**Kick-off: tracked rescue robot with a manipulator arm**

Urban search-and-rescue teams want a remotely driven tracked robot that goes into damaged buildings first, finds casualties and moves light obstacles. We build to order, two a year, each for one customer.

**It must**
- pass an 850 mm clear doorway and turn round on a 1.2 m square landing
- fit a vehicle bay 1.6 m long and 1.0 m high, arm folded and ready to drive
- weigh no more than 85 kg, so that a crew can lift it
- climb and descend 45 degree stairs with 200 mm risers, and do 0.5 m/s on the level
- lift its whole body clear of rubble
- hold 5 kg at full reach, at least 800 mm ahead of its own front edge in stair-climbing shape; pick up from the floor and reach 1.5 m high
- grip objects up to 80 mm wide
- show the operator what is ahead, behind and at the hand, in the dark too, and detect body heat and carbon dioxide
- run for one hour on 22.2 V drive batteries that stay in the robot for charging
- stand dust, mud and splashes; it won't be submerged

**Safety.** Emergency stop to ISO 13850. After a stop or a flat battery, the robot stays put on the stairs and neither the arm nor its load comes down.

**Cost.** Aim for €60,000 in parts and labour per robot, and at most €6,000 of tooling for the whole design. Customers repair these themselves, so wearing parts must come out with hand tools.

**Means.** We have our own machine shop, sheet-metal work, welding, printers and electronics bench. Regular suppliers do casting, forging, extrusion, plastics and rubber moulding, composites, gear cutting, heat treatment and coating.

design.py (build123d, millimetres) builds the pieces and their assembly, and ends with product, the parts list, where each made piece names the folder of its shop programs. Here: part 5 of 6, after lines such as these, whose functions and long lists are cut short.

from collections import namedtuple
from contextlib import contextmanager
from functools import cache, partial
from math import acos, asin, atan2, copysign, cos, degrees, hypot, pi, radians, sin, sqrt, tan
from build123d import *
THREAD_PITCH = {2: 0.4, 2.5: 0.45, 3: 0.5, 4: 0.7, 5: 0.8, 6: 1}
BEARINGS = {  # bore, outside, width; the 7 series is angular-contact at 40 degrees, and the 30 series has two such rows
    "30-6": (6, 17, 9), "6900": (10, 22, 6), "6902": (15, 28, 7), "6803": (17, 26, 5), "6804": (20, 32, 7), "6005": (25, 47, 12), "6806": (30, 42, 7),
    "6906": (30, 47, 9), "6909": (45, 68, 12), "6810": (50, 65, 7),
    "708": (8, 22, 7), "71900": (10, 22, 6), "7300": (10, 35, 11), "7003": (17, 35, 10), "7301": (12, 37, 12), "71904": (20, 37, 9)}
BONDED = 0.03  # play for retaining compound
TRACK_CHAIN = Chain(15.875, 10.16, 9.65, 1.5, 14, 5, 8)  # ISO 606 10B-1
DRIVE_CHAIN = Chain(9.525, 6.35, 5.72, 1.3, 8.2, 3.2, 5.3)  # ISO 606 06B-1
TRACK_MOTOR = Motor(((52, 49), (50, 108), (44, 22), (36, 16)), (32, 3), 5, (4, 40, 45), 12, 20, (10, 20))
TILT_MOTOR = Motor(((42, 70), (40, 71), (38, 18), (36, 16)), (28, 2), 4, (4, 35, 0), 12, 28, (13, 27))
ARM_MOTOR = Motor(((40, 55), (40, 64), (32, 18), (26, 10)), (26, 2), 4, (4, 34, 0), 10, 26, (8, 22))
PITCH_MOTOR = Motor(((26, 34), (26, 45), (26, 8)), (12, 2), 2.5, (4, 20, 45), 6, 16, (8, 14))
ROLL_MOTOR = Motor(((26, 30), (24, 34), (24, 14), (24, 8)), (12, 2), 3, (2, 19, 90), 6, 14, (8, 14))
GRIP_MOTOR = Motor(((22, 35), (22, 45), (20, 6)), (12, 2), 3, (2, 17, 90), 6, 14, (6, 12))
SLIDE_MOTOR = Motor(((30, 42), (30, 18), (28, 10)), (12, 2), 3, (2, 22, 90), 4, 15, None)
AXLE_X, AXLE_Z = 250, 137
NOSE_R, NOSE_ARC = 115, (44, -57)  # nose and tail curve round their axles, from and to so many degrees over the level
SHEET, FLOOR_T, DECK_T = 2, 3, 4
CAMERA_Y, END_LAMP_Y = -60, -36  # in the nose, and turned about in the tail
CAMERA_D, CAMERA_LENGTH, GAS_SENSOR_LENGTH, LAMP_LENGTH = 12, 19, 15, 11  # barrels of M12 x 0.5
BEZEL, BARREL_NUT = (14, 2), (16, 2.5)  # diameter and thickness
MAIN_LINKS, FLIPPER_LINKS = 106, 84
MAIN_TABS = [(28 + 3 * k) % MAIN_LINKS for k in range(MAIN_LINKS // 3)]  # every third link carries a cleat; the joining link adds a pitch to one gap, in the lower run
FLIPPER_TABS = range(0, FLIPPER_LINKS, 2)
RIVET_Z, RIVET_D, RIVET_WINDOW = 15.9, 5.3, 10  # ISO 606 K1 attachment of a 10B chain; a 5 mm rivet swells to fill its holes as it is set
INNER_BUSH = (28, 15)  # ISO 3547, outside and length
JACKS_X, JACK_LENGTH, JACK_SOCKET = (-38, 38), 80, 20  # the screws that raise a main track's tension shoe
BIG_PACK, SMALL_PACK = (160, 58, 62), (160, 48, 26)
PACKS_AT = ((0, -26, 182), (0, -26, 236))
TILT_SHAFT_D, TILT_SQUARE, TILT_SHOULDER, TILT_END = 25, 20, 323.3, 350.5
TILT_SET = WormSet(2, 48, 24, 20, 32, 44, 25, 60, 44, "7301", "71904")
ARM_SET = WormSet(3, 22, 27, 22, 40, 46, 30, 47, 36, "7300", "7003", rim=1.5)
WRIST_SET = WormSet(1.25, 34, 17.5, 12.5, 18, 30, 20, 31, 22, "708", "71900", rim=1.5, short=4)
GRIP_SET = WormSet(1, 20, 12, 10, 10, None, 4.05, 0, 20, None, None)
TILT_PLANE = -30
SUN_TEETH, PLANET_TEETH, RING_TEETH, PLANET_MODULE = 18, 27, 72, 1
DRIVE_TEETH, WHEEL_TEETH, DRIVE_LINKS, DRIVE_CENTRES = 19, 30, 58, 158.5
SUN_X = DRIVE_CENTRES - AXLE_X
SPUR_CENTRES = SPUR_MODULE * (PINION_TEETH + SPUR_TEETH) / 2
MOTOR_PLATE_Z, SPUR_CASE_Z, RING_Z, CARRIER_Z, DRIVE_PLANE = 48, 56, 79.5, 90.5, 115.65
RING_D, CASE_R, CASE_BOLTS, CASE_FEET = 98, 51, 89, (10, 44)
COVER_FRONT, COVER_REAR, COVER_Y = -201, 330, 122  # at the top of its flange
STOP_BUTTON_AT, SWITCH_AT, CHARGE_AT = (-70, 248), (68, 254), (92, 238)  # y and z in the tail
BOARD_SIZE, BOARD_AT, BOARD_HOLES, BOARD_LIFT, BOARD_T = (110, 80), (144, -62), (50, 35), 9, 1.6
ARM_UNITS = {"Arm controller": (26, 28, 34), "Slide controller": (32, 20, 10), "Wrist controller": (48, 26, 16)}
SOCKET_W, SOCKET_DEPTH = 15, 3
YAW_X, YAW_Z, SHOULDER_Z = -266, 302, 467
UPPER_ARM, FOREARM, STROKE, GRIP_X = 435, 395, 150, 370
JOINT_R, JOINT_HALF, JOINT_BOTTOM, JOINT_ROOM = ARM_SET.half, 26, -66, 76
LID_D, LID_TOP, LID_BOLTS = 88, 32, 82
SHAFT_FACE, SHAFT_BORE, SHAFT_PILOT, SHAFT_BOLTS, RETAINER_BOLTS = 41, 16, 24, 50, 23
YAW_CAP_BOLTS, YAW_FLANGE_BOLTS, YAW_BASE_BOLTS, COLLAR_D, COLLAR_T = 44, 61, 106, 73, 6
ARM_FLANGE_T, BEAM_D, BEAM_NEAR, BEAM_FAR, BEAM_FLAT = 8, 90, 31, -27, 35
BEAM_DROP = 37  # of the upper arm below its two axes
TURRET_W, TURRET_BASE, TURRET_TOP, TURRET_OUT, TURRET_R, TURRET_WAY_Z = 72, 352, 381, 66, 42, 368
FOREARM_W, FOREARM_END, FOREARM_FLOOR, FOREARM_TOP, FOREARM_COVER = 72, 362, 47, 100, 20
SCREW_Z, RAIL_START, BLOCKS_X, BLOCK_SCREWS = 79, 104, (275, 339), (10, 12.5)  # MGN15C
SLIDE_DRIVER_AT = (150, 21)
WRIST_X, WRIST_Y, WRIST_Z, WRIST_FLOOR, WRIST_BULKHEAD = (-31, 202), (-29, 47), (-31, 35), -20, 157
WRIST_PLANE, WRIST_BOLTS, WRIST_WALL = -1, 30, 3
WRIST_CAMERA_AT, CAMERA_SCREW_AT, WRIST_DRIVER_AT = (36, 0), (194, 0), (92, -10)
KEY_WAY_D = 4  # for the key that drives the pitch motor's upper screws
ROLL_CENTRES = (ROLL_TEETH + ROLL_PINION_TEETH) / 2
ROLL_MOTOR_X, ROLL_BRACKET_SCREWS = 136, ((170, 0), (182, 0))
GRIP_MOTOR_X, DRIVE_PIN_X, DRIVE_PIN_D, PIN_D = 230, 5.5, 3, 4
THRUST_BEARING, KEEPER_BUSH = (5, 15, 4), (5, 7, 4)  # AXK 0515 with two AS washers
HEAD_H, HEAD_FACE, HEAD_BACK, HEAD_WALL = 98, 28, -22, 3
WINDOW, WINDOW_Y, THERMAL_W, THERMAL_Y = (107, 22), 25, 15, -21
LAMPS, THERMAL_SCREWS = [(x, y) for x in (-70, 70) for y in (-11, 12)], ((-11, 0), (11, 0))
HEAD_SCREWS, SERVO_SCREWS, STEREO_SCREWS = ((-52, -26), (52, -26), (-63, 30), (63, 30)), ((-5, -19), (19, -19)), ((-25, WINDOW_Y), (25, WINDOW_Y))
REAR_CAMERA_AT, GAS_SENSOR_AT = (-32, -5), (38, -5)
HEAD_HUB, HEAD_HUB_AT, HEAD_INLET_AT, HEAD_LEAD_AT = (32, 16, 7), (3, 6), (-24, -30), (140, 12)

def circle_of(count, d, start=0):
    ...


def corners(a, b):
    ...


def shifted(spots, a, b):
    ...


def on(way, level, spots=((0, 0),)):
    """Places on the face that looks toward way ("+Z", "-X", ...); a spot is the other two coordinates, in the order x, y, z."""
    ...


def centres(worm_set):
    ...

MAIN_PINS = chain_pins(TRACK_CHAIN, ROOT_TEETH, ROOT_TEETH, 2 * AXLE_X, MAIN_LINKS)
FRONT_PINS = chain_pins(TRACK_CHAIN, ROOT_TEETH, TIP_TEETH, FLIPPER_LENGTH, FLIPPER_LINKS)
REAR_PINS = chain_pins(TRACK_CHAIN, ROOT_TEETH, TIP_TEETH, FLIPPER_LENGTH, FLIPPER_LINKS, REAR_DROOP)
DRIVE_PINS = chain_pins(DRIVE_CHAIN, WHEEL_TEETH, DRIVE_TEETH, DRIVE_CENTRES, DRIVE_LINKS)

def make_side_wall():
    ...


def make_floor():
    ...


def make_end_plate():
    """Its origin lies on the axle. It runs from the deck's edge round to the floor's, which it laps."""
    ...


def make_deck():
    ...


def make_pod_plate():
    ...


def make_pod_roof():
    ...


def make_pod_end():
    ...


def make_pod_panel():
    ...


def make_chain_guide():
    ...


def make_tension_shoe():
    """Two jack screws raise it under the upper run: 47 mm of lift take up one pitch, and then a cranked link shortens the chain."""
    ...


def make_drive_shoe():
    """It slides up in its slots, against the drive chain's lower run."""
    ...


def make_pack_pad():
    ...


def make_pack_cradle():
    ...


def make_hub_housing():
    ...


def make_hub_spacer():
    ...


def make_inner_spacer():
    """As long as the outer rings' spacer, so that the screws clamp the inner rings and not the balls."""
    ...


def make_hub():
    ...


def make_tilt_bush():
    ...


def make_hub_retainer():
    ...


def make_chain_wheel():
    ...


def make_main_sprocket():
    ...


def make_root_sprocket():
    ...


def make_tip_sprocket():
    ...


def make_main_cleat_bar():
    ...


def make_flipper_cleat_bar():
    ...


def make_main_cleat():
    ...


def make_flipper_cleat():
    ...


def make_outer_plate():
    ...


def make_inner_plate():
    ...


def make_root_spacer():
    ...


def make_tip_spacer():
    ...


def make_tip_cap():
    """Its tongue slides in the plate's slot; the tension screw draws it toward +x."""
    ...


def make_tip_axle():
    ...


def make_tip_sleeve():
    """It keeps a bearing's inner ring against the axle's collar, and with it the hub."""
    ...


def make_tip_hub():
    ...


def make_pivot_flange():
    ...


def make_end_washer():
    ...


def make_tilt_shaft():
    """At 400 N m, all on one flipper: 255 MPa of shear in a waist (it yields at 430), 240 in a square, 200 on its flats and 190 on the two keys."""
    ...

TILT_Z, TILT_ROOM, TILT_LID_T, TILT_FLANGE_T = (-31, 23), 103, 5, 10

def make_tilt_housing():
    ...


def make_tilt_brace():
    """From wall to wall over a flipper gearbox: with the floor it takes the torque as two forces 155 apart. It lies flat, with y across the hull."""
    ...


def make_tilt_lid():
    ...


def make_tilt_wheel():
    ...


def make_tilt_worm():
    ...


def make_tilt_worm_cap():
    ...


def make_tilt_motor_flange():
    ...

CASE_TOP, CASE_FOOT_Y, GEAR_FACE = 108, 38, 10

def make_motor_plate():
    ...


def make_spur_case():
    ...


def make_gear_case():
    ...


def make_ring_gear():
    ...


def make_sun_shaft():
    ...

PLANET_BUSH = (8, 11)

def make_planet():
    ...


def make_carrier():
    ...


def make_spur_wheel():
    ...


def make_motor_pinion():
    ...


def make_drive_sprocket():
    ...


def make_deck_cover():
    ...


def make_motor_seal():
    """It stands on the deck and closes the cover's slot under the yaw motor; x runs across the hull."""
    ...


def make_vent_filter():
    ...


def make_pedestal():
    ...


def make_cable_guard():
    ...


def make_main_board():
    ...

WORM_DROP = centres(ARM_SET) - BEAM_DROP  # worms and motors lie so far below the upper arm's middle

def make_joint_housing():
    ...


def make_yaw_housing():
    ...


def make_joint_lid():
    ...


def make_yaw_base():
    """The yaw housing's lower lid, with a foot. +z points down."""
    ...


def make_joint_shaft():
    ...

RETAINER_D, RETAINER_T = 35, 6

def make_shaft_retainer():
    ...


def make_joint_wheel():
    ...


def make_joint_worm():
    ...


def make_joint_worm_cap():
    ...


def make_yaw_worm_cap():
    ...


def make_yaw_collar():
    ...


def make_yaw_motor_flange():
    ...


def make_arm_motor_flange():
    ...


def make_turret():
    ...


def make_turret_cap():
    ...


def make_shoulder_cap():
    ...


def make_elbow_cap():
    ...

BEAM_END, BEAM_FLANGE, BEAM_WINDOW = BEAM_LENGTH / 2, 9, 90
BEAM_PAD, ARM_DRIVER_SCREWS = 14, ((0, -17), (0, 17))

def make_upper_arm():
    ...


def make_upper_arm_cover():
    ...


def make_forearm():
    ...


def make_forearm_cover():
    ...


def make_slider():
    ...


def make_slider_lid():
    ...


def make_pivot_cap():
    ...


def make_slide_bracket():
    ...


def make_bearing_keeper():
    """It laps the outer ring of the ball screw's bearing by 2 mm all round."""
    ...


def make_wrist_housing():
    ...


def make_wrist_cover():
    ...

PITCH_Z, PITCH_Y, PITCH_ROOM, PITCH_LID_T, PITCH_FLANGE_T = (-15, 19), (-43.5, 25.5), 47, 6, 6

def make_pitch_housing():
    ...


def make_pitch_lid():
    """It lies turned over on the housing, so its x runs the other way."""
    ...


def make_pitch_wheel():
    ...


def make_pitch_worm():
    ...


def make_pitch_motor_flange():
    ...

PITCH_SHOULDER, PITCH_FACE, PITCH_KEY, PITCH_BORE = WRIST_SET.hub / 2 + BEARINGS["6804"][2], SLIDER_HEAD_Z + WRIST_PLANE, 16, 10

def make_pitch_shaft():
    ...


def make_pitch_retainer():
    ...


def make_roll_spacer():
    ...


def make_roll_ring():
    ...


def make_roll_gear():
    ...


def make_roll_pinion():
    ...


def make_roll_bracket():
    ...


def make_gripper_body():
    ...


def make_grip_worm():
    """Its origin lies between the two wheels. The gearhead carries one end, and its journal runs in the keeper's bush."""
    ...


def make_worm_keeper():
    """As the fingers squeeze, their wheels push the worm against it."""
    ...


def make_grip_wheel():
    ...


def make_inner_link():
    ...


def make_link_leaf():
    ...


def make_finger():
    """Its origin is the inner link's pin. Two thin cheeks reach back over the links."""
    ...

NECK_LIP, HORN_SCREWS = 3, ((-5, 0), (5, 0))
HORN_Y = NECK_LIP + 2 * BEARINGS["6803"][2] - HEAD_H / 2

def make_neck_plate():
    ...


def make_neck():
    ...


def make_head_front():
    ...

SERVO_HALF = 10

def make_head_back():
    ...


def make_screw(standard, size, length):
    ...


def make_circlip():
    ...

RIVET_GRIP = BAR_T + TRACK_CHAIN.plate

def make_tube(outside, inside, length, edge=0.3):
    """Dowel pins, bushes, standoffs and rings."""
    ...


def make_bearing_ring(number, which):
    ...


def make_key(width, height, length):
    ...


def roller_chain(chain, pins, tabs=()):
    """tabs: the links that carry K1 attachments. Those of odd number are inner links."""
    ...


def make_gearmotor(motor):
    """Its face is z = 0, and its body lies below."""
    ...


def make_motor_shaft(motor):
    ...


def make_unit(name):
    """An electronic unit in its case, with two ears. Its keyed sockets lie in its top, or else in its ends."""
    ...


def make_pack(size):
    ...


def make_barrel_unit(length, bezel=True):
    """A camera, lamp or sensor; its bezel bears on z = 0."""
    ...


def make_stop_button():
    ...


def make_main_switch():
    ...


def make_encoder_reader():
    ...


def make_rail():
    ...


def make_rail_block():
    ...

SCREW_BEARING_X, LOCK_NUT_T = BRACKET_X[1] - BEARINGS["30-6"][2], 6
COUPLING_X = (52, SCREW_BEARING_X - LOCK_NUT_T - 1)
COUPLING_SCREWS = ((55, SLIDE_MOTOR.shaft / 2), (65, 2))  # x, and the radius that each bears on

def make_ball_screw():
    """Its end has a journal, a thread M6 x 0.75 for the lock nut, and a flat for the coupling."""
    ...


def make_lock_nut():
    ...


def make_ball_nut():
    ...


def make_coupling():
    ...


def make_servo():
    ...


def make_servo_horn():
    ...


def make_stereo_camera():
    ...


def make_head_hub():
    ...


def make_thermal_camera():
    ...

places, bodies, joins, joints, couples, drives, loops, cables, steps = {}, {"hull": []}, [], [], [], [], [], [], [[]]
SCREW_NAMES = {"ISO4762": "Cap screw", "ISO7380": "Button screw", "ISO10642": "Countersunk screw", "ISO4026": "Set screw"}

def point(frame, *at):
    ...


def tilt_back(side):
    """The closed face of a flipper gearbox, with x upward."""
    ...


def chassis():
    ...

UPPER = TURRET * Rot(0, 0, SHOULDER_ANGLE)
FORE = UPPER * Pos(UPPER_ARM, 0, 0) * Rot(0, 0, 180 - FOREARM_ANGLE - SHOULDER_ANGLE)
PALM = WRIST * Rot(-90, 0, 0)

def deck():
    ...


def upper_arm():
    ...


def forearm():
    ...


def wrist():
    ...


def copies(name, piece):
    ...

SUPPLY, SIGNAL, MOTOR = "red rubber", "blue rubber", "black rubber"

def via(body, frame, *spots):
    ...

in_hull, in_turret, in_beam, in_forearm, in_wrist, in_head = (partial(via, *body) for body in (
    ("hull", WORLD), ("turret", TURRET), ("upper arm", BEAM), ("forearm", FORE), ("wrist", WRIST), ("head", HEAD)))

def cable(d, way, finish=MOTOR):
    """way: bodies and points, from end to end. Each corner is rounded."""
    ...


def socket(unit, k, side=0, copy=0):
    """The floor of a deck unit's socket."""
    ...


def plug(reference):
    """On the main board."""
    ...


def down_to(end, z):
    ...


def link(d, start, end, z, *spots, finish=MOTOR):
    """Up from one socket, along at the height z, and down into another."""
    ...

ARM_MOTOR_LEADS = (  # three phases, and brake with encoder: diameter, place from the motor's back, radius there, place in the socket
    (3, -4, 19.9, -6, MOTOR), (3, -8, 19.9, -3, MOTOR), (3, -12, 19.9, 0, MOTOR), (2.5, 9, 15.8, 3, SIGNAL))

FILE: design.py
def hull_cables():
    controller = lambda n, k, side=0: socket("Motor controller", k, side, n)  # k: bus, supply, motor

    # supply of the drives: from each pack through the side wall, under the deck and up a slot
    for pack, d, x, z, turn, slot, top, end in ((0, 8, 20, 175, -92, (219, -70), 272, socket("Fuse block", 3)), (1, 4, 53, 184, -102, (207, -70), 256, socket("Fuse block", 0, -3)),
                                                (0, 8, -20, 175, 18, (200, 18), 278, socket("Fuse block", 2)), (1, 4, -53, 184, 22, (170, 22), 254, socket("Fuse block", 0, 3))):
        y, lid = copysign(PACKS_AT[pack][2], turn), AXLE_Z + PACKS_AT[pack][1] + (BIG_PACK, SMALL_PACK)[pack][1] / 2 - SOCKET_DEPTH
        cable(d, in_hull((x, y, lid), (x, y, z), (x, turn, z), (*slot, z), (*slot, top)) + down_to(end, top), SUPPLY)
    link(7, socket("Fuse block", 4, 3.7), socket("Contactor", 2), 284, finish=SUPPLY)
    link(7, socket("Contactor", 1), socket("Branch fuses", 2, 3.7), 291, finish=SUPPLY)
    link(7, socket("Fuse block", 4, -3.7), socket("Branch fuses", 2, -3.7), 276)
    for side, finish in ((1, SUPPLY), (-1, MOTOR)):
        x, y, z = socket("Drive fuses", 3)
        link(7, socket("Branch fuses", 1, 3.7 * side), (x + 3.7 * side, y, z), 297 - 4 * side, finish=finish)
    for d, way, n, side in ((7, 0, 0, 0), (8, 1, 3, -2), (7, 2, 1, 0), (7, 4, 2, 0), (8, 5, 4, 0)):
        link(d, socket("Drive fuses", way), controller(n, 1, side), 273, finish=SUPPLY)
    for a, b, sides, round_by in ((4, 2, (-3.5, 3.5), [(-150, 98)]), (2, 1, (-3.5, 3.5), []), (1, 0, (-3.5, 3.5), []), (0, 3, (-3.5, -3.5), [(-150, -98)])):
        link(3, controller(a, 0, sides[0]), controller(b, 0, sides[1]), 258, *round_by, finish=SIGNAL)
    cable(6, in_hull((COVER_REAR - 26, *CHARGE_AT), (COVER_REAR - 48, *CHARGE_AT), (COVER_REAR - 48, CHARGE_AT[0], 276)) + down_to(socket("Fuse block", 5), 276), SUPPLY)
    link(3, plug("J4"), controller(3, 0, 3.5), 256, (116, 9), (60, 9), (-56, 3), finish=SIGNAL)

    # motors of the tracks, the flippers and the yaw
    for side, n in ((1, 4), (-1, 3)):
        x = side * (SUN_X + SPUR_CENTRES)
        cable(8, in_hull((x, side * 115, AXLE_Z + 21.8), (x, side * 115, 199), (-110, side * 39, 199), (-110, side * 39, 274)) + down_to(controller(n, 2), 274))
    for side, n, top in ((1, 0, 197), (-1, 2, 206)):
        x, z = side * (TILT_SET.half + TILT_FLANGE_T + sum(length for _, length in TILT_MOTOR.steps) - AXLE_X - 5), AXLE_Z - centres(TILT_SET) + 17.7
        y = -side * TILT_PLANE  # up from the encoder's side, between the track motors
        cable(6, in_hull((x, y, z), (x, y, top), (-138, -side * 42, top), (-138, -side * 42, 268)) + down_to(controller(n, 2, -3), 268))
        way = via("hull", tilt_back("left" if side > 0 else "right"), (30, 0, 6), (30, 0, 20))
        cable(2, way + in_hull((-side * 200, side * (20 - TILT_PLANE - TILT_Z[0]), 192), (-146, -side * 38, 192), (-146, -side * 38, 258)) + down_to(controller(n, 2, 4), 258), SIGNAL)
    back = YAW_X + JOINT_R + COLLAR_T + ARM_FLANGE_T + sum(length for _, length in ARM_MOTOR.steps[:2])
    for d, along, r, y, finish in ARM_MOTOR_LEADS:
        cable(d, in_hull((back + along, r - centres(ARM_SET), YAW_Z), (back + along, y, YAW_Z)) + down_to(controller(1, 2, y), YAW_Z), finish)
    cable(2, in_hull((YAW_X - 30, 0, YAW_Z - LID_TOP - 6), (YAW_X - 30, 0, 238), (YAW_X - 10, 22, 238), (-193, 22, 238), (-193, 22, 264), (-148, 22, 264)) + down_to(controller(1, 2, 6), 264), SIGNAL)

    # supply of the logic
    converter = lambda n, k: socket("Converter", k, 0, n)  # k: out, on, in
    link(3, socket("Fuse block", 1, -2.5), converter(3, 2), 250, (226, 12), finish=SUPPLY)
    for a, b in ((3, 4), (4, 2), (2, 1), (1, 0)):
        link(3, converter(a, 1), converter(b, 2), 242, finish=SUPPLY)
    for n, end, z, *spots in ((0, socket("Computer", 5), 274), (1, socket("Radio", 1), 254), (2, plug("J1"), 242, (84, 70), (84, -24)), (3, socket("Terminal strip", 4), 248),
                              (4, controller(4, 0, 3.5), 263, (150, 104), (-98, 104))):
        link(3, converter(n, 0), end, z, *spots, finish=SUPPLY)
    link(2.5, socket("Converter", 0, 4, 4), socket("Terminal strip", 4, 4), 256, finish=SUPPLY)

    # signals
    link(4, socket("Radio", 0), socket("Computer", 0), 296, finish=SIGNAL)
    usb = plug("J2")
    cable(3, in_hull(usb, (usb[0] + 34, usb[1], usb[2] + 7), (usb[0] + 34, usb[1], 278)) + down_to(socket("Computer", 4), 278), SIGNAL)
    link(4, socket("Computer", 3), socket("Terminal strip", 1), 282, finish=SIGNAL)
    for reference, k, side, z in (("J5", 3, -3, 242), ("J6", 3, 3, 252), ("J8", 2, -3, 246), ("J13", 2, 3, 249)):
        link(2, plug(reference), socket("Terminal strip", k, side), z, finish=SIGNAL)
    link(2, plug("J7"), socket("Inertial unit", 0), 268, finish=SIGNAL)
    link(2, plug("J9"), socket("Branch fuses", 0, -6), 262, finish=SIGNAL)
    link(2, plug("J10"), socket("Computer", 2), 287, finish=SUPPLY)
    link(2, plug("J12"), socket("Contactor", 0), 268, finish=SUPPLY)
    for lead in (-1, 1):  # out and back
        (y, z), (pin_x, *pin) = shifted([STOP_BUTTON_AT], 0, 3 * lead)[0], plug("J11")
        cable(1.5, in_hull((COVER_REAR - 26, y, z), (COVER_REAR - 50, y, z), (220, -104, z)) + down_to((pin_x - 2 * lead, *pin), z), SUPPLY)
        (y, z), top = shifted([SWITCH_AT], 2.5 * lead, 0)[0], 255 - 1.5 * lead
        cable(2.5, in_hull((COVER_REAR - 26, y, z), (COVER_REAR - 36, y, z - lead), (COVER_REAR - 36, 40, top), (250, 28, top)) + down_to(socket("Fuse block", 1, 4 + 1.5 * lead), top), SUPPLY)
    y, z = CAMERA_Y, AXLE_Z
    for side, way in ((-1, ((-316, y, z), (-316, -70, 194), (-14, 13, 194), (-14, 13, 272))), (1, ((316, -y, z), (316, 70, 194), (28, 23, 194), (28, 23, 272)))):
        cable(2.5, in_hull((side * (AXLE_X + NOSE_R + SHEET - CAMERA_LENGTH), -side * y, z), *way) + down_to(socket("Computer", 1, 3 * side), 272), SIGNAL)
    for side, slot in ((-1, (-8, 15)), (1, (22, 21))):  # the end lamps' leads run beside the cameras', to the same plug
        x, *end = socket("Computer", 1, 3 * side)
        way = in_hull((side * (AXLE_X + NOSE_R + SHEET - LAMP_LENGTH), -side * END_LAMP_Y, z), (side * 316, -side * END_LAMP_Y, z), (side * 316, side * 60, 190), (*slot, 190), (*slot, 276))
        cable(2, way + down_to((x - 4 * side, *end), 276), SUPPLY)


def arm_cables():
    """Power and signals run side by side as far as the slide's controller, and as one cable from there."""
    joint = {1: UPPER, -1: UPPER * Pos(UPPER_ARM, 0, 0)}  # shoulder, elbow
    arm_socket = lambda x, y, z: in_beam((x, y, z), (x, y, BEAM_PAD - ARM_UNITS["Arm controller"][2] + SOCKET_DEPTH))
    slide_socket = lambda side, y: (SLIDE_DRIVER_AT[0] + side * (ARM_UNITS["Slide controller"][0] / 2 - 1), SLIDE_DRIVER_AT[1] + y, FOREARM_FLOOR + 6)

    def cap_to_controller(end, off):
        """From a shaft's far end through its cap and under the ribbed cover."""
        way = via("upper arm", joint[end], (end * off, 0, -51.4), (end * (off + 2), off - BEAM_DROP, -47), (end * 50, off - BEAM_DROP, -37))
        return way + in_beam((-end * 120, off, -38), (-end * 60, off, -48)) + arm_socket(-end * 3.5, off, -48)

    cores = [(4, -4.4, 220.5, socket("Branch fuses", 0, -1.5), ((128, 10, 266), (96, 38, 266), (60, 32, 270), (-26, 32, 270), (-26, 32, 220.5)), SUPPLY),
             (4, 0, 226, socket("Branch fuses", 0, 3), ((128, 15, 271), (96, 43, 271), (60, 32, 275), (-32, 32, 275), (-32, 32, 226)), MOTOR),
             (4.5, 4.4, 232, socket("Terminal strip", 0), ((66, 30, 283), (-38, 32, 283), (-38, 32, 232)), SIGNAL)]
    for d, off, z, start, spots, finish in cores:
        way = down_to(start, spots[0][2])[::-1] + in_hull(*spots, (-226, 32, z), (YAW_X + off, 0, z), (YAW_X + off, 0, YAW_Z - 30))
        way += in_turret((off, TURRET_WAY_Z - SHOULDER_Z, 0), (off, TURRET_WAY_Z - SHOULDER_Z, TURRET_OUT + 2), (off, 0, TURRET_OUT + 2))
        cable(d, way + cap_to_controller(1, off), finish)
    for off, finish in ((-3.2, SUPPLY), (3.2, SIGNAL)):
        way = in_forearm((0, -off, 58.5), (42, 24 - 0.8 * off, 58.5), (90, 24 - 0.8 * off, 56), (110, 27, 53 + 2 * (off > 0)), slide_socket(-1, 6))
        cable(4.5, cap_to_controller(-1, off)[::-1] + way, finish)

    # motors, brakes and encoders of shoulder, elbow and slide
    for end, frame in joint.items():
        back = BEAM_END - sum(length for _, length in ARM_MOTOR.steps[:2])
        for d, along, r, y, finish in ARM_MOTOR_LEADS:
            cable(d, in_beam((-end * (back - along), -WORM_DROP, -r), (-end * (back - along), -WORM_DROP, -34)) + arm_socket(-end * 10.5, y, -34), finish)
        way = via("upper arm", frame, (-30, 0, -LID_TOP - 6), (-30, 0, -46), (-28, -44, -46), (end * 50, -45, -33))
        cable(2, way + in_beam((-end * 60, -10, -39)) + arm_socket(-end * 10.5, 6, -39), SIGNAL)
    cable(3, in_forearm((-8, 14.8, SCREW_Z), (-8, 26, SCREW_Z), (50, 27, SCREW_Z - 6), (70, 18, 66), (92, 16.5, 54), (112, 15, 53), slide_socket(-1, -6)))

    # the rolling loop under the forearm's cover takes up the stroke
    top = FOREARM_TOP + 5
    wrist_socket = lambda side, y, z: (WRIST_DRIVER_AT[0] + side * (ARM_UNITS["Wrist controller"][0] / 2 - 1), WRIST_DRIVER_AT[1] + y, WRIST_FLOOR + z)
    way = in_forearm(slide_socket(1, 7), (225, 28, FOREARM_FLOOR + 6), (225, 28, top), (45, 28, top))
    way += via("slider", FORE, (45, -14, top), (122, -8, top), (158, -8, 85), (FOREARM - 110, -8, 85), (FOREARM - 50, 0, 81), (FOREARM, 0, 81))
    cable(6, way + in_wrist((0, 0, 46), (42, -6, 46), (42, -10, WRIST_FLOOR + 11), wrist_socket(-1, 0, 11)), SUPPLY)
    tail = WRIST_SET.half + PITCH_FLANGE_T + sum(length for _, length in PITCH_MOTOR.steps)
    cable(3, in_wrist((tail, centres(WRIST_SET), WRIST_PLANE), (134, centres(WRIST_SET), WRIST_PLANE), (134, -2, -13), wrist_socket(1, 8, 7)))
    tail = ROLL_MOTOR_X - sum(length for _, length in ROLL_MOTOR.steps)
    cable(3, in_wrist((tail + 4, 0, ROLL_CENTRES - 11.7), (tail + 4, -2, -9), wrist_socket(-1, 8, 11)))
    tail = GRIP_MOTOR_X - sum(length for _, length in GRIP_MOTOR.steps)
    cable(2.5, via("palm", PALM, (tail, 0, 0)) + in_wrist((110, -5, 6), (58, -18, 6), (58, -18, WRIST_FLOOR + 7), wrist_socket(-1, -8, 7)))  # long enough to twist with the roll
    y, z = WRIST_CAMERA_AT
    cable(2, in_wrist((WRIST_X[1] - 34, y, z), (132, y, z), (128, -16, -2), (124, -18, -13), wrist_socket(1, -8, 7)), SIGNAL)

    # the head's lead winds round the neck as it pans
    hub = lambda x, y: (HEAD_HUB_AT[0] + x, HEAD_HUB_AT[1] + y, HEAD_BACK + HEAD_WALL + HEAD_HUB[2])
    x, z = HEAD_LEAD_AT
    way = in_wrist(wrist_socket(1, -4, 12), (x - 8, -14, -8), (x - 8, -4, z), (x, 30, z), (x, 62, z), (x - 14, 62, 58))
    cable(3.5, way + in_head((*HEAD_INLET_AT, -76), (*HEAD_INLET_AT, 2), (*hub(-12, 0)[:2], 2), hub(-12, 0)), SIGNAL)
    leads = [(1, (x, y + lead, HEAD_FACE - 12), 2 + 3 * (y > 0), (x / 7, 0.4 * y + lead), finish) for x, y in LAMPS for lead, finish in ((-0.7, MOTOR), (0.7, SUPPLY))]
    leads += [(1.5, (x, y, HEAD_BACK + length), 5, (x / 8, 2), SIGNAL) for (x, y), length in ((REAR_CAMERA_AT, CAMERA_LENGTH), (GAS_SENSOR_AT, GAS_SENSOR_LENGTH))]
    for d, start, z, spot, finish in leads:
        cable(d, in_head(start, (*start[:2], z), (*hub(*spot)[:2], z), hub(*spot)), finish)
    cable(1.5, in_head((0, THERMAL_Y + THERMAL_W / 2, HEAD_FACE - 10), (*hub(-2, -4)[:2], HEAD_FACE - 10), hub(-2, -4)), SIGNAL)
    cable(2, in_head((4, WINDOW_Y - WINDOW[1] / 2, HEAD_FACE - 16), (4, hub(0, 4)[1], HEAD_FACE - 16), (4, *hub(0, 4)[1:])), SIGNAL)
    for x, finish in ((3.5, SUPPLY), (6, SIGNAL)):  # the servo's supply and its bus
        cable(2, in_head((hub(x, 0)[0], HORN_Y + 30, 0), (*hub(x, -4)[:2], 0), hub(x, -4)), finish)


# ---------------------------------------------------------------- what each piece is
BLUE, DARK_BLUE, BRIGHT, BLACK = "#0f3f70 paint", "#182c52 paint", "aluminium", "black plastic"
AL, HARD_AL, SHEET_AL, STEEL, BRONZE = "aluminium 6061-T6", "aluminium 7075-T6", "aluminium 5052-H32", "alloy steel 42CrMo4", "phosphor bronze"
MADE = {
    (AL, BLUE): ("Outer plate", "Inner plate", "Pod panel"),
    (AL, DARK_BLUE): ("Side wall", "Deck", "Pedestal", "Neck plate", "Neck", "Hub housing", "Yaw motor flange"),
    (SHEET_AL, DARK_BLUE): ("End plate",),
    (HARD_AL, DARK_BLUE): ("Floor",),
    (AL, "#202124 paint"): ("Pod plate", "Pod roof", "Pod end"),
    (AL, BRIGHT): ("Hub spacer", "Hub retainer", "Root spacer", "Tip spacer", "Tip cap", "Tip hub", "Tip sleeve", "Tilt housing", "Tilt lid", "Tilt brace",
                   "Tilt motor flange", "Motor plate", "Spur case", "Gear case", "Cable guard", "Joint housing", "Yaw housing", "Joint lid", "Yaw base",
                   "Shaft retainer", "Yaw worm cap", "Yaw collar", "Arm motor flange", "Turret", "Upper arm", "Forearm", "Slider", "Slider lid", "Pivot cap",
                   "Slide bracket", "Wrist housing", "Pitch housing", "Pitch lid", "Pitch motor flange", "Pitch retainer", "Roll spacer", "Roll ring", "Roll bracket"),
    (HARD_AL, BRIGHT): ("Hub", "Inner spacer", "Bearing keeper", "Chain wheel", "Main sprocket", "Root sprocket", "Tip sprocket", "Pivot flange", "Main cleat bar", "Flipper cleat bar",
                        "Tilt worm cap", "Joint worm cap", "Gripper body", "Worm keeper", "Inner link", "Link leaf", "Finger"),
    ("stainless steel 303", "stainless steel"): ("Tip axle", "End washer"),
    (STEEL, "steel"): ("Tilt shaft", "Joint shaft", "Pitch shaft", "Carrier", "Sun shaft", "Planet", "Spur wheel", "Motor pinion", "Drive sprocket", "Roll gear", "Roll pinion",
                       "Tilt worm", "Joint worm", "Pitch worm", "Grip worm"),
    (BRONZE, "bronze"): ("Tilt bush",),
    ("PA12", BLUE): ("Turret cap", "Shoulder cap", "Elbow cap", "Upper arm cover", "Forearm cover", "Wrist cover", "Head front", "Head back"),
    ("ABS", BLUE): ("Deck cover",),
    ("rubber NR", "black rubber"): ("Main cleat", "Flipper cleat"),
    ("HDPE", BLACK): ("Chain guide", "Tension shoe", "Drive shoe"),
    ("foam", "grey foam"): ("Pack cradle", "Pack pad", "Motor seal", "Vent filter"),
    ("FR4", "green plastic"): ("Main board",)}
GEARMOTORS = {  # sizes, name, grams of case and of shaft
    "Track gearmotor": (TRACK_MOTOR, "DC motor 24 V 200 W, 50 mm, with planetary gearhead 4.3:1, spring-applied brake 1 N m and optical encoder", 1720, 40),
    "Tilt gearmotor": (TILT_MOTOR, "DC motor 24 V 150 W, 40 mm, with planetary gearhead 66:1, spring-applied brake 0.4 N m and optical encoder", 1020, 40),
    "Arm gearmotor": (ARM_MOTOR, "brushless motor 24 V 200 W, 40 mm, 0.33 N m at 25 A, 16000 rpm at most, with two-stage planetary gearhead 48:1, spring-applied brake 0.4 N m and encoder", 860, 25),
    "Pitch gearmotor": (PITCH_MOTOR, "brushless motor 24 V 60 W, 26 mm, with three-stage planetary gearhead 66:1 and multi-turn absolute encoder", 250, 7),
    "Roll gearmotor": (ROLL_MOTOR, "brushless motor 24 V 20 W, 24 mm, with planetary gearhead 103:1, spring-applied brake 0.1 N m and multi-turn absolute encoder", 195, 6),
    "Grip gearmotor": (GRIP_MOTOR, "brushless motor 24 V 25 W, 22 mm, with planetary gearhead 128:1 and multi-turn absolute encoder", 175, 6),
    "Slide motor": (SLIDE_MOTOR, "brushless motor 24 V 60 W, 30 mm, with spring-applied brake and multi-turn absolute encoder", 250, 2.6)}


def female(size, spots, depth):
    return [{"male": False, "d": size, "pitch": THREAD_PITCH[size], "from": point(spot, 0, 0, 0), "to": point(spot, 0, 0, -depth)} for spot in spots]


def bought(name, grams, finish="steel", material="steel C45", **more):
    return {"bought": name, "grams": grams, "finish": finish, "material": material, **more}


def electronic(name, grams, finish=BLACK, **more):
    return bought(name, grams, finish, "ABS", **more)


def piece_list():
    pieces = {name: {"folder": name.lower().replace(" ", "_"), "material": material, "finish": finish} for (material, finish), names in MADE.items() for name in names}
    for name in places:
        kind, _, size = name.rpartition(" ")
        standard = next((code for code, words in SCREW_NAMES.items() if words == kind), None)
        if standard or kind == "Dowel pin":
            pieces[name] = {"bought": f"{standard or 'ISO2338'} {size}", "finish": "stainless steel"}
        elif kind == "Key":
            pieces[name] = {"bought": f"parallel key DIN 6885 A {size}", "material": "steel C45", "finish": "steel"}
    for number, (inside, outside, width) in BEARINGS.items():
        kind = {"3": "double-row angular-contact", "6": "sealed deep-groove", "7": "40 degree angular-contact"}[number[0]] + " ball bearing"
        for ring in ("inner", "outer"):
            grams = 0.0045 * width * (outside ** 2 - inside ** 2) * (0.3 if ring == "inner" else 0.6)
            pieces[f"Bearing {number} {ring} ring"] = bought(f"{kind} {number.replace('-', '/')}, {inside} x {outside} x {width}", round(grams, 1), material="bearing steel 100Cr6")
    for name, (motor, words, grams, shaft_grams) in GEARMOTORS.items():
        pieces[name] = bought(words, grams, "#2a2a2c paint", threads=female(motor.screw, on("+Z", 0, circle_of(*motor.spots)), 2 * motor.screw + 1))
        pieces[name + " shaft"] = bought(words, shaft_grams)
    for name, worm_set, grams in (("Tilt wheel", TILT_SET, 850), ("Joint wheel", ARM_SET, 590), ("Pitch wheel", WRIST_SET, 120), ("Grip wheel", GRIP_SET, 24)):
        words = f"throated worm wheel, module {worm_set.module}, {worm_set.teeth} teeth, for a {worm_set.worm_d} mm worm of one start, aluminium bronze CuAl10Fe5Ni5, finished bore"
        pieces[name] = bought(words, grams, "bronze", BRONZE)
    chain = "roller chain ISO 606 10B-1 with K1 attachments on every {} link, {} links"
    button, guide = "emergency stop button 16 mm, latching, 2 NC, 24 V 3 A", "miniature profile rail MGN15 with two MGN15C blocks"
    screw, servo, encoder = "ball screw 8 x 2 with flanged nut", "bus servo 12 V, RS485, 0.9 N m, with metal gears and aluminium horn", "absolute magnetic ring encoder 45 mm, 5 V"
    fine = lambda male, to: [{"male": male, "d": CAMERA_D, "pitch": 0.5, "from": [0, 0, 0], "to": [0, 0, to]}]
    barrel = [{"male": True, "d": 16, "pitch": 1, "from": [0, 0, 0], "to": [0, 0, -26]}]
    return pieces | {
        "Rivet": {"bought": f"RIVET {RIVET_D}x{RIVET_GRIP:g}"},
        "Tapping screw": {"bought": "TAPPING 2.9x13"},
        "Small tapping screw": {"bought": "TAPPING 2.2x6.5"},
        "Main chain": bought(chain.format("third", MAIN_LINKS), 1660, "nickel"),
        "Front flipper chain": bought(chain.format("second", FLIPPER_LINKS), 1320, "nickel"),
        "Rear flipper chain": bought(chain.format("second", FLIPPER_LINKS), 1320, "nickel"),
        "Drive chain": bought(f"roller chain ISO 606 06B-1, {DRIVE_LINKS} links", 225),
        "Ring gear": bought(f"stock internal gear, module {PLANET_MODULE}, {RING_TEETH} teeth, {RING_D} x {CARRIER_Z - RING_Z:g}, with its bolt holes drilled", 290),
        "Planet bush": bought("sintered bronze bush 8 x 11 x 10", 3, "bronze", "sintered bronze"),
        "Inner bush": bought("wrapped plain bush ISO 3547, PTFE-lined, 25 x 28 x 15", 14),
        "Thrust bearing": bought("needle thrust bearing AXK 0515 with two washers AS 0515, 5 x 15 x 4", 3, material="bearing steel 100Cr6"),
        "Keeper bush": bought("sintered bronze bush 5 x 7 x 4", 0.5, "bronze", "sintered bronze"),
        "Jack screw": {"bought": f"ISO4017 M6x{JACK_LENGTH}", "finish": "stainless steel"},
        "Jack nut": {"bought": "ISO4032 M6", "finish": "stainless steel"},
        "Shoe washer": bought("large washer ISO 7093, 5.3 x 15 x 1.2", 1.5, "stainless steel", "stainless steel 304"),
        "Circlip": bought("circlip DIN 471, 28 x 1.5", 3, "blackened steel", "spring steel", flexible=True),
        "Lock nut": bought("self-locking bearing nut M6 x 0.75", 2.5, threads=[{"male": False, "d": 6, "pitch": 0.75, "from": [0, 0, 0], "to": [0, 0, LOCK_NUT_T]}]),
        "Blanking plug": bought("nylon blanking plug 4 x 6", 0.1, "grey plastic", "PA6"),
        "Board spacer": bought("nylon spacer 3.2 x 6 x 9", 0.2, "white plastic", "PA6"),
        "Drive pack": electronic("lithium-polymer pack 6S 22.2 V 10 Ah with keyed socket, protection and balancing board and thermistor", 1250, "#3050a0 plastic"),
        "Logic pack": electronic("lithium-polymer pack 3S 11.1 V 5 Ah with keyed socket, protection and balancing board and thermistor", 400, "#3050a0 plastic"),
        "Motor controller": electronic("CANopen motor controller 24 V, 25 A, 30 A peak, with brake output", 130),
        "Arm controller": electronic("CANopen two-axis motor controller 24 V, 25 A, 30 A peak, with two brake outputs and a fused 10 A outlet", 60, "#a02020 paint"),
        "Slide controller": electronic("CANopen motor controller 24 V 5 A with brake output", 15, "#a02020 paint"),
        "Wrist controller": electronic("CANopen three-axis motor controller 24 V 5 A with brake output and 12 V and 5 V outputs", 35, "#a02020 paint"),
        "Inertial unit": electronic("six-axis inertial unit 5 V 0.5 W", 30, "orange plastic"),
        "Computer": electronic("mini computer 19 V 28 W with four-channel video capture", 600),
        "Radio": electronic("wireless network adapter 5 GHz, 12 V 7 W", 150, "white plastic"),
        "Converter": electronic("DC/DC converter, 9 to 36 V in, 40 W", 40),
        "Contactor": electronic("DC contactor 48 V 100 A, coil 12 V 2 W", 190),
        "Fuse block": electronic("fuse block with bus bars, 2 x 40 A and 2 x 10 A for the packs, 2 x 10 A for charging", 130),
        "Branch fuses": electronic("three-way fuse block, 70 A, 30 A and 1 A", 60),
        "Drive fuses": electronic("five-way fuse block with bus bars, 2 x 30 A and 3 x 20 A", 80),
        "Terminal strip": electronic("terminal strip with five keyed sockets, 24 V 3 A", 20, "grey plastic"),
        "Head hub": electronic("USB hub with terminals for video and lamps, 12 V 1 W", 8),
        "Stop button": electronic(button, 30, "red plastic", threads=barrel),
        "Main switch": electronic("latching push switch 16 mm, 24 V 10 A", 15, threads=barrel),
        "Charge socket": electronic("four-pole keyed panel socket 16 mm with cap, 30 V 10 A", 15, threads=barrel),
        "Cable bush": bought("nylon cable bush 14 x 16 x 6", 0.4, BLACK, "PA6"),
        "Small cable bush": bought("nylon cable bush 8 x 10 x 4", 0.2, BLACK, "PA6"),
        "Ring nut": electronic("ring nut M16 x 1", 2, threads=[{"male": False, "d": 16, "pitch": 1, "from": [0, 0, 0], "to": [0, 0, 4]}]),
        "Camera": electronic("analogue camera M12, 12 V 1 W", 12, threads=fine(True, -10)),
        "Barrel nut": bought("lock ring M12 x 0.5", 0.6, "#202124 paint", AL, threads=fine(False, BARREL_NUT[1])),
        "Wrist camera": electronic("analogue bullet camera 12 mm, 12 V 1 W", 15),
        "Gas sensor": electronic("carbon dioxide sensor M12, analogue, 5 V 0.3 W", 6, threads=fine(True, -10)),
        "Lamp": electronic("LED lamp M12, 12 V 1 W", 4, "#77726c plastic", threads=fine(True, -10)),
        "Thermal camera": electronic("thermal camera core 5 V 0.2 W", 8, "#6d6b68 plastic"),
        "Stereo camera": electronic("stereo depth camera, USB, 5 V 2 W", 80, "#38383a plastic", threads=female(3, on("-Z", HEAD_FACE - 22, STEREO_SCREWS), 8)),
        "Pan servo": electronic(servo, 22, threads=female(3, on("-Z", -SERVO_HALF, SERVO_SCREWS), 8)),
        "Pan servo horn": bought(servo, 4, BRIGHT, AL, threads=female(2.5, on("-Z", 0, HORN_SCREWS), 3.9)),
        "Encoder ring": bought("magnetic ring 35 x 45 x 2.5 for an absolute encoder", 9, "blackened steel"),
        "Tilt encoder ring": bought("magnetic ring 25 x 45 x 2.5 for an absolute encoder", 16, "blackened steel"),
        "Encoder reader": electronic("read head for an " + encoder, 5, "green plastic"),
        "Rail": bought(guide, 150),
        "Rail block": bought(guide, 45, threads=female(3, on("-Z", FOREARM_FLOOR, corners(*BLOCK_SCREWS)), 5)),
        "Ball screw": bought(screw, 70, threads=[{"male": True, "d": 6, "pitch": 0.75, "from": [0, 0, COUPLING_X[1] + 0.5], "to": [0, 0, SCREW_BEARING_X + 1]}]),
        "Ball nut": bought(screw, 22),
        "Coupling": bought("beam coupling 4 x 5 mm for set screws", 9, BRIGHT, AL,
                           threads=[thread for x, _ in COUPLING_SCREWS for thread in female(3, on("-X", -7.5, [(0, x)]), 5.5)])}


if __name__ == "__main__":
    chassis()
    deck()
    upper_arm()
    forearm()
    wrist()
    hull_cables()
    arm_cables()
    assembly = Compound(children=[
        *copies("Floor", make_floor()),  # Floor
        *copies("Tilt housing", make_tilt_housing()),  # Tilt housing
        *copies("Tilt shaft", make_tilt_shaft()),  # Tilt shaft
        *copies("Tilt wheel", make_tilt_wheel()),  # Tilt wheel
        *copies("Tilt lid", make_tilt_lid()),  # Tilt lid
        *copies("Tilt worm", make_tilt_worm()),  # Tilt worm
        *copies("Tilt worm cap", make_tilt_worm_cap()),  # Tilt worm cap
        *copies("Tilt motor flange", make_tilt_motor_flange()),  # Tilt motor flange
        *copies("Tilt brace", make_tilt_brace()),  # Tilt brace

        *copies("Side wall", make_side_wall()),  # Side wall
        *copies("Hub housing", make_hub_housing()),  # Hub housing
        *copies("Hub spacer", make_hub_spacer()),  # Hub spacer
        *copies("Inner spacer", make_inner_spacer()),  # Inner spacer
        *copies("Hub", make_hub()),  # Hub
        *copies("Tilt bush", make_tilt_bush()),  # Tilt bush
        *copies("Main sprocket", make_main_sprocket()),  # Main sprocket
        *copies("Chain wheel", make_chain_wheel()),  # Chain wheel
        *copies("Hub retainer", make_hub_retainer()),  # Hub retainer
        *copies("Gear case", make_gear_case()),  # Gear case
        *copies("Carrier", make_carrier()),  # Carrier
        *copies("Drive sprocket", make_drive_sprocket()),  # Drive sprocket
        *copies("Ring gear", make_ring_gear()),  # Ring gear
        *copies("Planet", make_planet()),  # Planet
        *copies("Spur case", make_spur_case()),  # Spur case
        *copies("Sun shaft", make_sun_shaft()),  # Sun shaft
        *copies("Spur wheel", make_spur_wheel()),  # Spur wheel
        *copies("Motor plate", make_motor_plate()),  # Motor plate
        *copies("Motor pinion", make_motor_pinion()),  # Motor pinion
        *copies("Pod plate", make_pod_plate()),  # Pod plate
        *copies("Pod roof", make_pod_roof()),  # Pod roof
        *copies("Chain guide", make_chain_guide()),  # Chain guide
        *copies("Tension shoe", make_tension_shoe()),  # Tension shoe
        *copies("Drive shoe", make_drive_shoe()),  # Drive shoe
        *copies("Pod end", make_pod_end()),  # Pod end
        *copies("Pack pad", make_pack_pad()),  # Pack pad
        *copies("Pack cradle", make_pack_cradle()),  # Pack cradle
        *copies("Pod panel", make_pod_panel()),  # Pod panel
        *copies("End plate", make_end_plate()),  # End plate
        *copies("Main cleat bar", make_main_cleat_bar()),  # Main cleat bar
        *copies("Main cleat", make_main_cleat()),  # Main cleat
        *copies("Inner plate", make_inner_plate()),  # Inner plate
        *copies("Tip cap", make_tip_cap()),  # Tip cap
        *copies("Root spacer", make_root_spacer()),  # Root spacer
        *copies("Tip spacer", make_tip_spacer()),  # Tip spacer
        *copies("Tip hub", make_tip_hub()),  # Tip hub
        *copies("Tip axle", make_tip_axle()),  # Tip axle
        *copies("Tip sleeve", make_tip_sleeve()),  # Tip sleeve
        *copies("Tip sprocket", make_tip_sprocket()),  # Tip sprocket
        *copies("Root sprocket", make_root_sprocket()),  # Root sprocket
        *copies("Outer plate", make_outer_plate()),  # Outer plate
        *copies("Pivot flange", make_pivot_flange()),  # Pivot flange
        *copies("End washer", make_end_washer()),  # End washer
        *copies("Flipper cleat bar", make_flipper_cleat_bar()),  # Flipper cleat bar
        *copies("Flipper cleat", make_flipper_cleat()),  # Flipper cleat
        *copies("Deck", make_deck()),  # Deck
        *copies("Joint shaft", make_joint_shaft()),  # Joint shaft
        *copies("Joint lid", make_joint_lid()),  # Joint lid
        *copies("Joint wheel", make_joint_wheel()),  # Joint wheel
        *copies("Yaw housing", make_yaw_housing()),  # Yaw housing
        *copies("Yaw base", make_yaw_base()),  # Yaw base
        *copies("Shaft retainer", make_shaft_retainer()),  # Shaft retainer
        *copies("Joint worm", make_joint_worm()),  # Joint worm
        *copies("Yaw worm cap", make_yaw_worm_cap()),  # Yaw worm cap
        *copies("Yaw collar", make_yaw_collar()),  # Yaw collar
        *copies("Yaw motor flange", make_yaw_motor_flange()),  # Yaw motor flange
        *copies("Arm motor flange", make_arm_motor_flange()),  # Arm motor flange
        *copies("Pedestal", make_pedestal()),  # Pedestal
        *copies("Cable guard", make_cable_guard()),  # Cable guard
        *copies("Main board", make_main_board()),  # Main board
        *copies("Deck cover", make_deck_cover()),  # Deck cover
        *copies("Motor seal", make_motor_seal()),  # Motor seal
        *copies("Vent filter", make_vent_filter()),  # Vent filter
        *copies("Turret", make_turret()),  # Turret
        *copies("Upper arm", make_upper_arm()),  # Upper arm
        *copies("Joint housing", make_joint_housing()),  # Joint housing
        *copies("Joint worm cap", make_joint_worm_cap()),  # Joint worm cap
        *copies("Upper arm cover", make_upper_arm_cover()),  # Upper arm cover
        *copies("Shoulder cap", make_shoulder_cap()),  # Shoulder cap
        *copies("Elbow cap", make_elbow_cap()),  # Elbow cap
        *copies("Turret cap", make_turret_cap()),  # Turret cap
        *copies("Forearm", make_forearm()),  # Forearm
        *copies("Slider", make_slider()),  # Slider
        *copies("Slide bracket", make_slide_bracket()),  # Slide bracket
        *copies("Bearing keeper", make_bearing_keeper()),  # Bearing keeper
        *copies("Slider lid", make_slider_lid()),  # Slider lid
        *copies("Forearm cover", make_forearm_cover()),  # Forearm cover
        *copies("Wrist housing", make_wrist_housing()),  # Wrist housing
        *copies("Pitch shaft", make_pitch_shaft()),  # Pitch shaft
        *copies("Pitch housing", make_pitch_housing()),  # Pitch housing
        *copies("Pitch wheel", make_pitch_wheel()),  # Pitch wheel
        *copies("Pitch lid", make_pitch_lid()),  # Pitch lid
        *copies("Pitch retainer", make_pitch_retainer()),  # Pitch retainer
        *copies("Pitch worm", make_pitch_worm()),  # Pitch worm
        *copies("Pitch motor flange", make_pitch_motor_flange()),  # Pitch motor flange
        *copies("Roll spacer", make_roll_spacer()),  # Roll spacer
        *copies("Roll ring", make_roll_ring()),  # Roll ring
        *copies("Gripper body", make_gripper_body()),  # Gripper body
        *copies("Grip worm", make_grip_worm()),  # Grip worm
        *copies("Worm keeper", make_worm_keeper()),  # Worm keeper
        *copies("Inner link", make_inner_link()),  # Inner link
        *copies("Grip wheel", make_grip_wheel()),  # Grip wheel
        *copies("Link leaf", make_link_leaf()),  # Link leaf
        *copies("Finger", make_finger()),  # Finger
        *copies("Roll gear", make_roll_gear()),  # Roll gear
        *copies("Roll bracket", make_roll_bracket()),  # Roll bracket
        *copies("Roll pinion", make_roll_pinion()),  # Roll pinion
        *copies("Wrist cover", make_wrist_cover()),  # Wrist cover
        *copies("Pivot cap", make_pivot_cap()),  # Pivot cap
        *copies("Neck plate", make_neck_plate()),  # Neck plate
        *copies("Neck", make_neck()),  # Neck
        *copies("Head back", make_head_back()),  # Head back
        *copies("Head front", make_head_front()),  # Head front
        *copies("Tilt gearmotor", make_gearmotor(GEARMOTORS["Tilt gearmotor"][0])),  # Tilt gearmotor
        *copies("Tilt gearmotor shaft", make_motor_shaft(GEARMOTORS["Tilt gearmotor"][0])),  # Tilt gearmotor shaft
        *copies("Inner bush", make_tube(INNER_BUSH[0] + 0.05, TILT_SHAFT_D + 0.1, INNER_BUSH[1])),  # Inner bush
        *copies("Planet bush", make_tube(PLANET_BUSH[1] + 0.05, PLANET_BUSH[0] + 0.05, GEAR_FACE)),  # Planet bush
        *copies("Track gearmotor", make_gearmotor(GEARMOTORS["Track gearmotor"][0])),  # Track gearmotor
        *copies("Track gearmotor shaft", make_motor_shaft(GEARMOTORS["Track gearmotor"][0])),  # Track gearmotor shaft
        *copies("Drive chain", roller_chain(DRIVE_CHAIN, DRIVE_PINS)),  # Drive chain
        *copies("Drive pack", make_pack(BIG_PACK)),  # Drive pack
        *copies("Logic pack", make_pack(SMALL_PACK)),  # Logic pack
        *copies("Camera", make_barrel_unit(CAMERA_LENGTH)),  # Camera
        *copies("Barrel nut", make_tube(BARREL_NUT[0], CAMERA_D, BARREL_NUT[1])),  # Barrel nut
        *copies("Main chain", roller_chain(TRACK_CHAIN, MAIN_PINS, MAIN_TABS)),  # Main chain
        *copies("Front flipper chain", roller_chain(TRACK_CHAIN, FRONT_PINS, FLIPPER_TABS)),  # Front flipper chain
        *copies("Rear flipper chain", roller_chain(TRACK_CHAIN, REAR_PINS, FLIPPER_TABS)),  # Rear flipper chain
        *copies("Encoder ring", make_tube(45, RETAINER_D + 0.06, 2.5)),  # Encoder ring
        *copies("Tilt encoder ring", make_tube(45, TILT_SHAFT_D + 0.06, 2.5)),  # Tilt encoder ring
        *copies("Cable bush", make_tube(SHAFT_BORE - BONDED, SHAFT_BORE - 2, RETAINER_T)),  # Cable bush
        *copies("Encoder reader", make_encoder_reader()),  # Encoder reader
        *copies("Arm gearmotor", make_gearmotor(GEARMOTORS["Arm gearmotor"][0])),  # Arm gearmotor
        *copies("Arm gearmotor shaft", make_motor_shaft(GEARMOTORS["Arm gearmotor"][0])),  # Arm gearmotor shaft
        *copies("Motor controller", make_unit("Motor controller")),  # Motor controller
        *copies("Inertial unit", make_unit("Inertial unit")),  # Inertial unit
        *copies("Computer", make_unit("Computer")),  # Computer
        *copies("Radio", make_unit("Radio")),  # Radio
        *copies("Converter", make_unit("Converter")),  # Converter
        *copies("Contactor", make_unit("Contactor")),  # Contactor
        *copies("Fuse block", make_unit("Fuse block")),  # Fuse block
        *copies("Branch fuses", make_unit("Branch fuses")),  # Branch fuses
        *copies("Drive fuses", make_unit("Drive fuses")),  # Drive fuses
        *copies("Terminal strip", make_unit("Terminal strip")),  # Terminal strip
        *copies("Board spacer", make_tube(6, 3.2, BOARD_LIFT)),  # Board spacer
        *copies("Stop button", make_stop_button()),  # Stop button
        *copies("Ring nut", make_tube(22, 16, 4)),  # Ring nut
        *copies("Main switch", make_main_switch()),  # Main switch
        *copies("Charge socket", make_main_switch()),  # Charge socket
        *copies("Arm controller", make_unit("Arm controller")),  # Arm controller
        *copies("Slide controller", make_unit("Slide controller")),  # Slide controller
        *copies("Ball screw", make_ball_screw()),  # Ball screw
        *copies("Ball nut", make_ball_nut()),  # Ball nut
        *copies("Lock nut", make_lock_nut()),  # Lock nut
        *copies("Rail block", make_rail_block()),  # Rail block
        *copies("Rail", make_rail()),  # Rail
        *copies("Coupling", make_coupling()),  # Coupling
        *copies("Slide motor", make_gearmotor(GEARMOTORS["Slide motor"][0])),  # Slide motor
        *copies("Slide motor shaft", make_motor_shaft(GEARMOTORS["Slide motor"][0])),  # Slide motor shaft
        *copies("Wrist controller", make_unit("Wrist controller")),  # Wrist controller
        *copies("Small cable bush", make_tube(PITCH_BORE - BONDED, PITCH_BORE - 2, 4)),  # Small cable bush
        *copies("Pitch gearmotor", make_gearmotor(GEARMOTORS["Pitch gearmotor"][0])),  # Pitch gearmotor
        *copies("Pitch gearmotor shaft", make_motor_shaft(GEARMOTORS["Pitch gearmotor"][0])),  # Pitch gearmotor shaft
        *copies("Grip gearmotor", make_gearmotor(GEARMOTORS["Grip gearmotor"][0])),  # Grip gearmotor
        *copies("Grip gearmotor shaft", make_motor_shaft(GEARMOTORS["Grip gearmotor"][0])),  # Grip gearmotor shaft
        *copies("Thrust bearing", make_tube(THRUST_BEARING[1], THRUST_BEARING[0], THRUST_BEARING[2])),  # Thrust bearing
        *copies("Keeper bush", make_tube(KEEPER_BUSH[1] + 0.04, KEEPER_BUSH[0] + 0.03, KEEPER_BUSH[2])),  # Keeper bush
        *copies("Circlip", make_circlip()),  # Circlip
        *copies("Blanking plug", make_tube(KEY_WAY_D + 0.15, 0, 6)),  # Blanking plug
        *copies("Roll gearmotor", make_gearmotor(GEARMOTORS["Roll gearmotor"][0])),  # Roll gearmotor
        *copies("Roll gearmotor shaft", make_motor_shaft(GEARMOTORS["Roll gearmotor"][0])),  # Roll gearmotor shaft
        *copies("Wrist camera", make_barrel_unit(32, bezel=False)),  # Wrist camera
        *copies("Pan servo", make_servo()),  # Pan servo
        *copies("Pan servo horn", make_servo_horn()),  # Pan servo horn
        *copies("Gas sensor", make_barrel_unit(GAS_SENSOR_LENGTH)),  # Gas sensor
        *copies("Head hub", make_head_hub()),  # Head hub
        *copies("Stereo camera", make_stereo_camera()),  # Stereo camera
        *copies("Lamp", make_barrel_unit(LAMP_LENGTH)),  # Lamp
        *copies("Thermal camera", make_thermal_camera()),  # Thermal camera
        *copies("Bearing 30-6 inner ring", make_bearing_ring("30-6", "inner")),  # Bearing 30-6 inner ring
        *copies("Bearing 30-6 outer ring", make_bearing_ring("30-6", "outer")),  # Bearing 30-6 outer ring
        *copies("Bearing 708 inner ring", make_bearing_ring("708", "inner")),  # Bearing 708 inner ring
        *copies("Bearing 708 outer ring", make_bearing_ring("708", "outer")),  # Bearing 708 outer ring
        *copies("Bearing 6803 inner ring", make_bearing_ring("6803", "inner")),  # Bearing 6803 inner ring
        *copies("Bearing 6803 outer ring", make_bearing_ring("6803", "outer")),  # Bearing 6803 outer ring
        *copies("Bearing 6804 inner ring", make_bearing_ring("6804", "inner")),  # Bearing 6804 inner ring
        *copies("Bearing 6804 outer ring", make_bearing_ring("6804", "outer")),  # Bearing 6804 outer ring
        *copies("Bearing 6005 inner ring", make_bearing_ring("6005", "inner")),  # Bearing 6005 inner ring
        *copies("Bearing 6005 outer ring", make_bearing_ring("6005", "outer")),  # Bearing 6005 outer ring
        *copies("Bearing 6806 inner ring", make_bearing_ring("6806", "inner")),  # Bearing 6806 inner ring
        *copies("Bearing 6806 outer ring", make_bearing_ring("6806", "outer")),  # Bearing 6806 outer ring
        *copies("Bearing 6810 inner ring", make_bearing_ring("6810", "inner")),  # Bearing 6810 inner ring
        *copies("Bearing 6810 outer ring", make_bearing_ring("6810", "outer")),  # Bearing 6810 outer ring
        *copies("Bearing 6900 inner ring", make_bearing_ring("6900", "inner")),  # Bearing 6900 inner ring
        *copies("Bearing 6900 outer ring", make_bearing_ring("6900", "outer")),  # Bearing 6900 outer ring
        *copies("Bearing 6902 inner ring", make_bearing_ring("6902", "inner")),  # Bearing 6902 inner ring
        *copies("Bearing 6902 outer ring", make_bearing_ring("6902", "outer")),  # Bearing 6902 outer ring
        *copies("Bearing 6906 inner ring", make_bearing_ring("6906", "inner")),  # Bearing 6906 inner ring
        *copies("Bearing 6906 outer ring", make_bearing_ring("6906", "outer")),  # Bearing 6906 outer ring
        *copies("Bearing 6909 inner ring", make_bearing_ring("6909", "inner")),  # Bearing 6909 inner ring
        *copies("Bearing 6909 outer ring", make_bearing_ring("6909", "outer")),  # Bearing 6909 outer ring
        *copies("Bearing 7003 inner ring", make_bearing_ring("7003", "inner")),  # Bearing 7003 inner ring
        *copies("Bearing 7003 outer ring", make_bearing_ring("7003", "outer")),  # Bearing 7003 outer ring
        *copies("Bearing 7300 inner ring", make_bearing_ring("7300", "inner")),  # Bearing 7300 inner ring
        *copies("Bearing 7300 outer ring", make_bearing_ring("7300", "outer")),  # Bearing 7300 outer ring
        *copies("Bearing 7301 inner ring", make_bearing_ring("7301", "inner")),  # Bearing 7301 inner ring
        *copies("Bearing 7301 outer ring", make_bearing_ring("7301", "outer")),  # Bearing 7301 outer ring
        *copies("Bearing 71900 inner ring", make_bearing_ring("71900", "inner")),  # Bearing 71900 inner ring
        *copies("Bearing 71900 outer ring", make_bearing_ring("71900", "outer")),  # Bearing 71900 outer ring
        *copies("Bearing 71904 inner ring", make_bearing_ring("71904", "inner")),  # Bearing 71904 inner ring
        *copies("Bearing 71904 outer ring", make_bearing_ring("71904", "outer")),  # Bearing 71904 outer ring
        *copies("Button screw M3x8", make_screw("ISO7380", 3, 8)),  # Button screw M3x8
        *copies("Button screw M3x10", make_screw("ISO7380", 3, 10)),  # Button screw M3x10
        *copies("Button screw M3x12", make_screw("ISO7380", 3, 12)),  # Button screw M3x12
        *copies("Button screw M4x10", make_screw("ISO7380", 4, 10)),  # Button screw M4x10
        *copies("Button screw M4x12", make_screw("ISO7380", 4, 12)),  # Button screw M4x12
        *copies("Button screw M4x20", make_screw("ISO7380", 4, 20)),  # Button screw M4x20
        *copies("Button screw M5x12", make_screw("ISO7380", 5, 12)),  # Button screw M5x12
        *copies("Button screw M5x16", make_screw("ISO7380", 5, 16)),  # Button screw M5x16
        *copies("Cap screw M2.5x8", make_screw("ISO4762", 2.5, 8)),  # Cap screw M2.5x8
        *copies("Cap screw M2.5x20", make_screw("ISO4762", 2.5, 20)),  # Cap screw M2.5x20
        *copies("Cap screw M3x6", make_screw("ISO4762", 3, 6)),  # Cap screw M3x6
        *copies("Cap screw M3x8", make_screw("ISO4762", 3, 8)),  # Cap screw M3x8
        *copies("Cap screw M3x10", make_screw("ISO4762", 3, 10)),  # Cap screw M3x10
        *copies("Cap screw M3x12", make_screw("ISO4762", 3, 12)),  # Cap screw M3x12
        *copies("Cap screw M3x14", make_screw("ISO4762", 3, 14)),  # Cap screw M3x14
        *copies("Cap screw M3x16", make_screw("ISO4762", 3, 16)),  # Cap screw M3x16
        *copies("Cap screw M3x18", make_screw("ISO4762", 3, 18)),  # Cap screw M3x18
        *copies("Cap screw M3x45", make_screw("ISO4762", 3, 45)),  # Cap screw M3x45
        *copies("Cap screw M4x10", make_screw("ISO4762", 4, 10)),  # Cap screw M4x10
        *copies("Cap screw M4x12", make_screw("ISO4762", 4, 12)),  # Cap screw M4x12
        *copies("Cap screw M4x14", make_screw("ISO4762", 4, 14)),  # Cap screw M4x14
        *copies("Cap screw M4x16", make_screw("ISO4762", 4, 16)),  # Cap screw M4x16
        *copies("Cap screw M4x20", make_screw("ISO4762", 4, 20)),  # Cap screw M4x20
        *copies("Cap screw M4x25", make_screw("ISO4762", 4, 25)),  # Cap screw M4x25
        *copies("Cap screw M4x50", make_screw("ISO4762", 4, 50)),  # Cap screw M4x50
        *copies("Cap screw M5x12", make_screw("ISO4762", 5, 12)),  # Cap screw M5x12
        *copies("Cap screw M5x14", make_screw("ISO4762", 5, 14)),  # Cap screw M5x14
        *copies("Cap screw M5x16", make_screw("ISO4762", 5, 16)),  # Cap screw M5x16
        *copies("Cap screw M5x20", make_screw("ISO4762", 5, 20)),  # Cap screw M5x20
        *copies("Cap screw M5x25", make_screw("ISO4762", 5, 25)),  # Cap screw M5x25
        *copies("Cap screw M5x30", make_screw("ISO4762", 5, 30)),  # Cap screw M5x30
        *copies("Cap screw M6x16", make_screw("ISO4762", 6, 16)),  # Cap screw M6x16
        *copies("Countersunk screw M3x8", make_screw("ISO10642", 3, 8)),  # Countersunk screw M3x8
        *copies("Countersunk screw M3x10", make_screw("ISO10642", 3, 10)),  # Countersunk screw M3x10
        *copies("Countersunk screw M3x12", make_screw("ISO10642", 3, 12)),  # Countersunk screw M3x12
        *copies("Countersunk screw M4x12", make_screw("ISO10642", 4, 12)),  # Countersunk screw M4x12
        *copies("Countersunk screw M4x14", make_screw("ISO10642", 4, 14)),  # Countersunk screw M4x14
        *copies("Countersunk screw M4x20", make_screw("ISO10642", 4, 20)),  # Countersunk screw M4x20
        *copies("Countersunk screw M5x14", make_screw("ISO10642", 5, 14)),  # Countersunk screw M5x14
        *copies("Countersunk screw M5x16", make_screw("ISO10642", 5, 16)),  # Countersunk screw M5x16
        *copies("Countersunk screw M5x20", make_screw("ISO10642", 5, 20)),  # Countersunk screw M5x20
        *copies("Countersunk screw M5x45", make_screw("ISO10642", 5, 45)),  # Countersunk screw M5x45
        *copies("Countersunk screw M6x16", make_screw("ISO10642", 6, 16)),  # Countersunk screw M6x16
        *copies("Dowel pin 3x18", make_tube(3, 0, 18)),  # Dowel pin 3x18
        *copies("Dowel pin 3x28", make_tube(3, 0, 28)),  # Dowel pin 3x28
        *copies("Dowel pin 4x12", make_tube(4, 0, 12)),  # Dowel pin 4x12
        *copies("Dowel pin 4x20", make_tube(4, 0, 20)),  # Dowel pin 4x20
        *copies("Dowel pin 4x28", make_tube(4, 0, 28)),  # Dowel pin 4x28
        *copies("Dowel pin 4x35", make_tube(4, 0, 35)),  # Dowel pin 4x35
        *copies("Dowel pin 4x50", make_tube(4, 0, 50)),  # Dowel pin 4x50
        *copies("Dowel pin 5x16", make_tube(5, 0, 16)),  # Dowel pin 5x16
        *copies("Dowel pin 6x12", make_tube(6, 0, 12)),  # Dowel pin 6x12
        *copies("Dowel pin 8x16", make_tube(8, 0, 16)),  # Dowel pin 8x16
        *copies("Key 4x4x12", make_key(4, 4, 12)),  # Key 4x4x12
        *copies("Key 5x5x14", make_key(5, 5, 14)),  # Key 5x5x14
        *copies("Key 6x6x16", make_key(6, 6, 16)),  # Key 6x6x16
        *copies("Key 8x7x36", make_key(8, 7, 36)),  # Key 8x7x36
        *copies("Key 8x7x45", make_key(8, 7, 45)),  # Key 8x7x45
        *copies("Set screw M3x4", make_screw("ISO4026", 3, 4)),  # Set screw M3x4
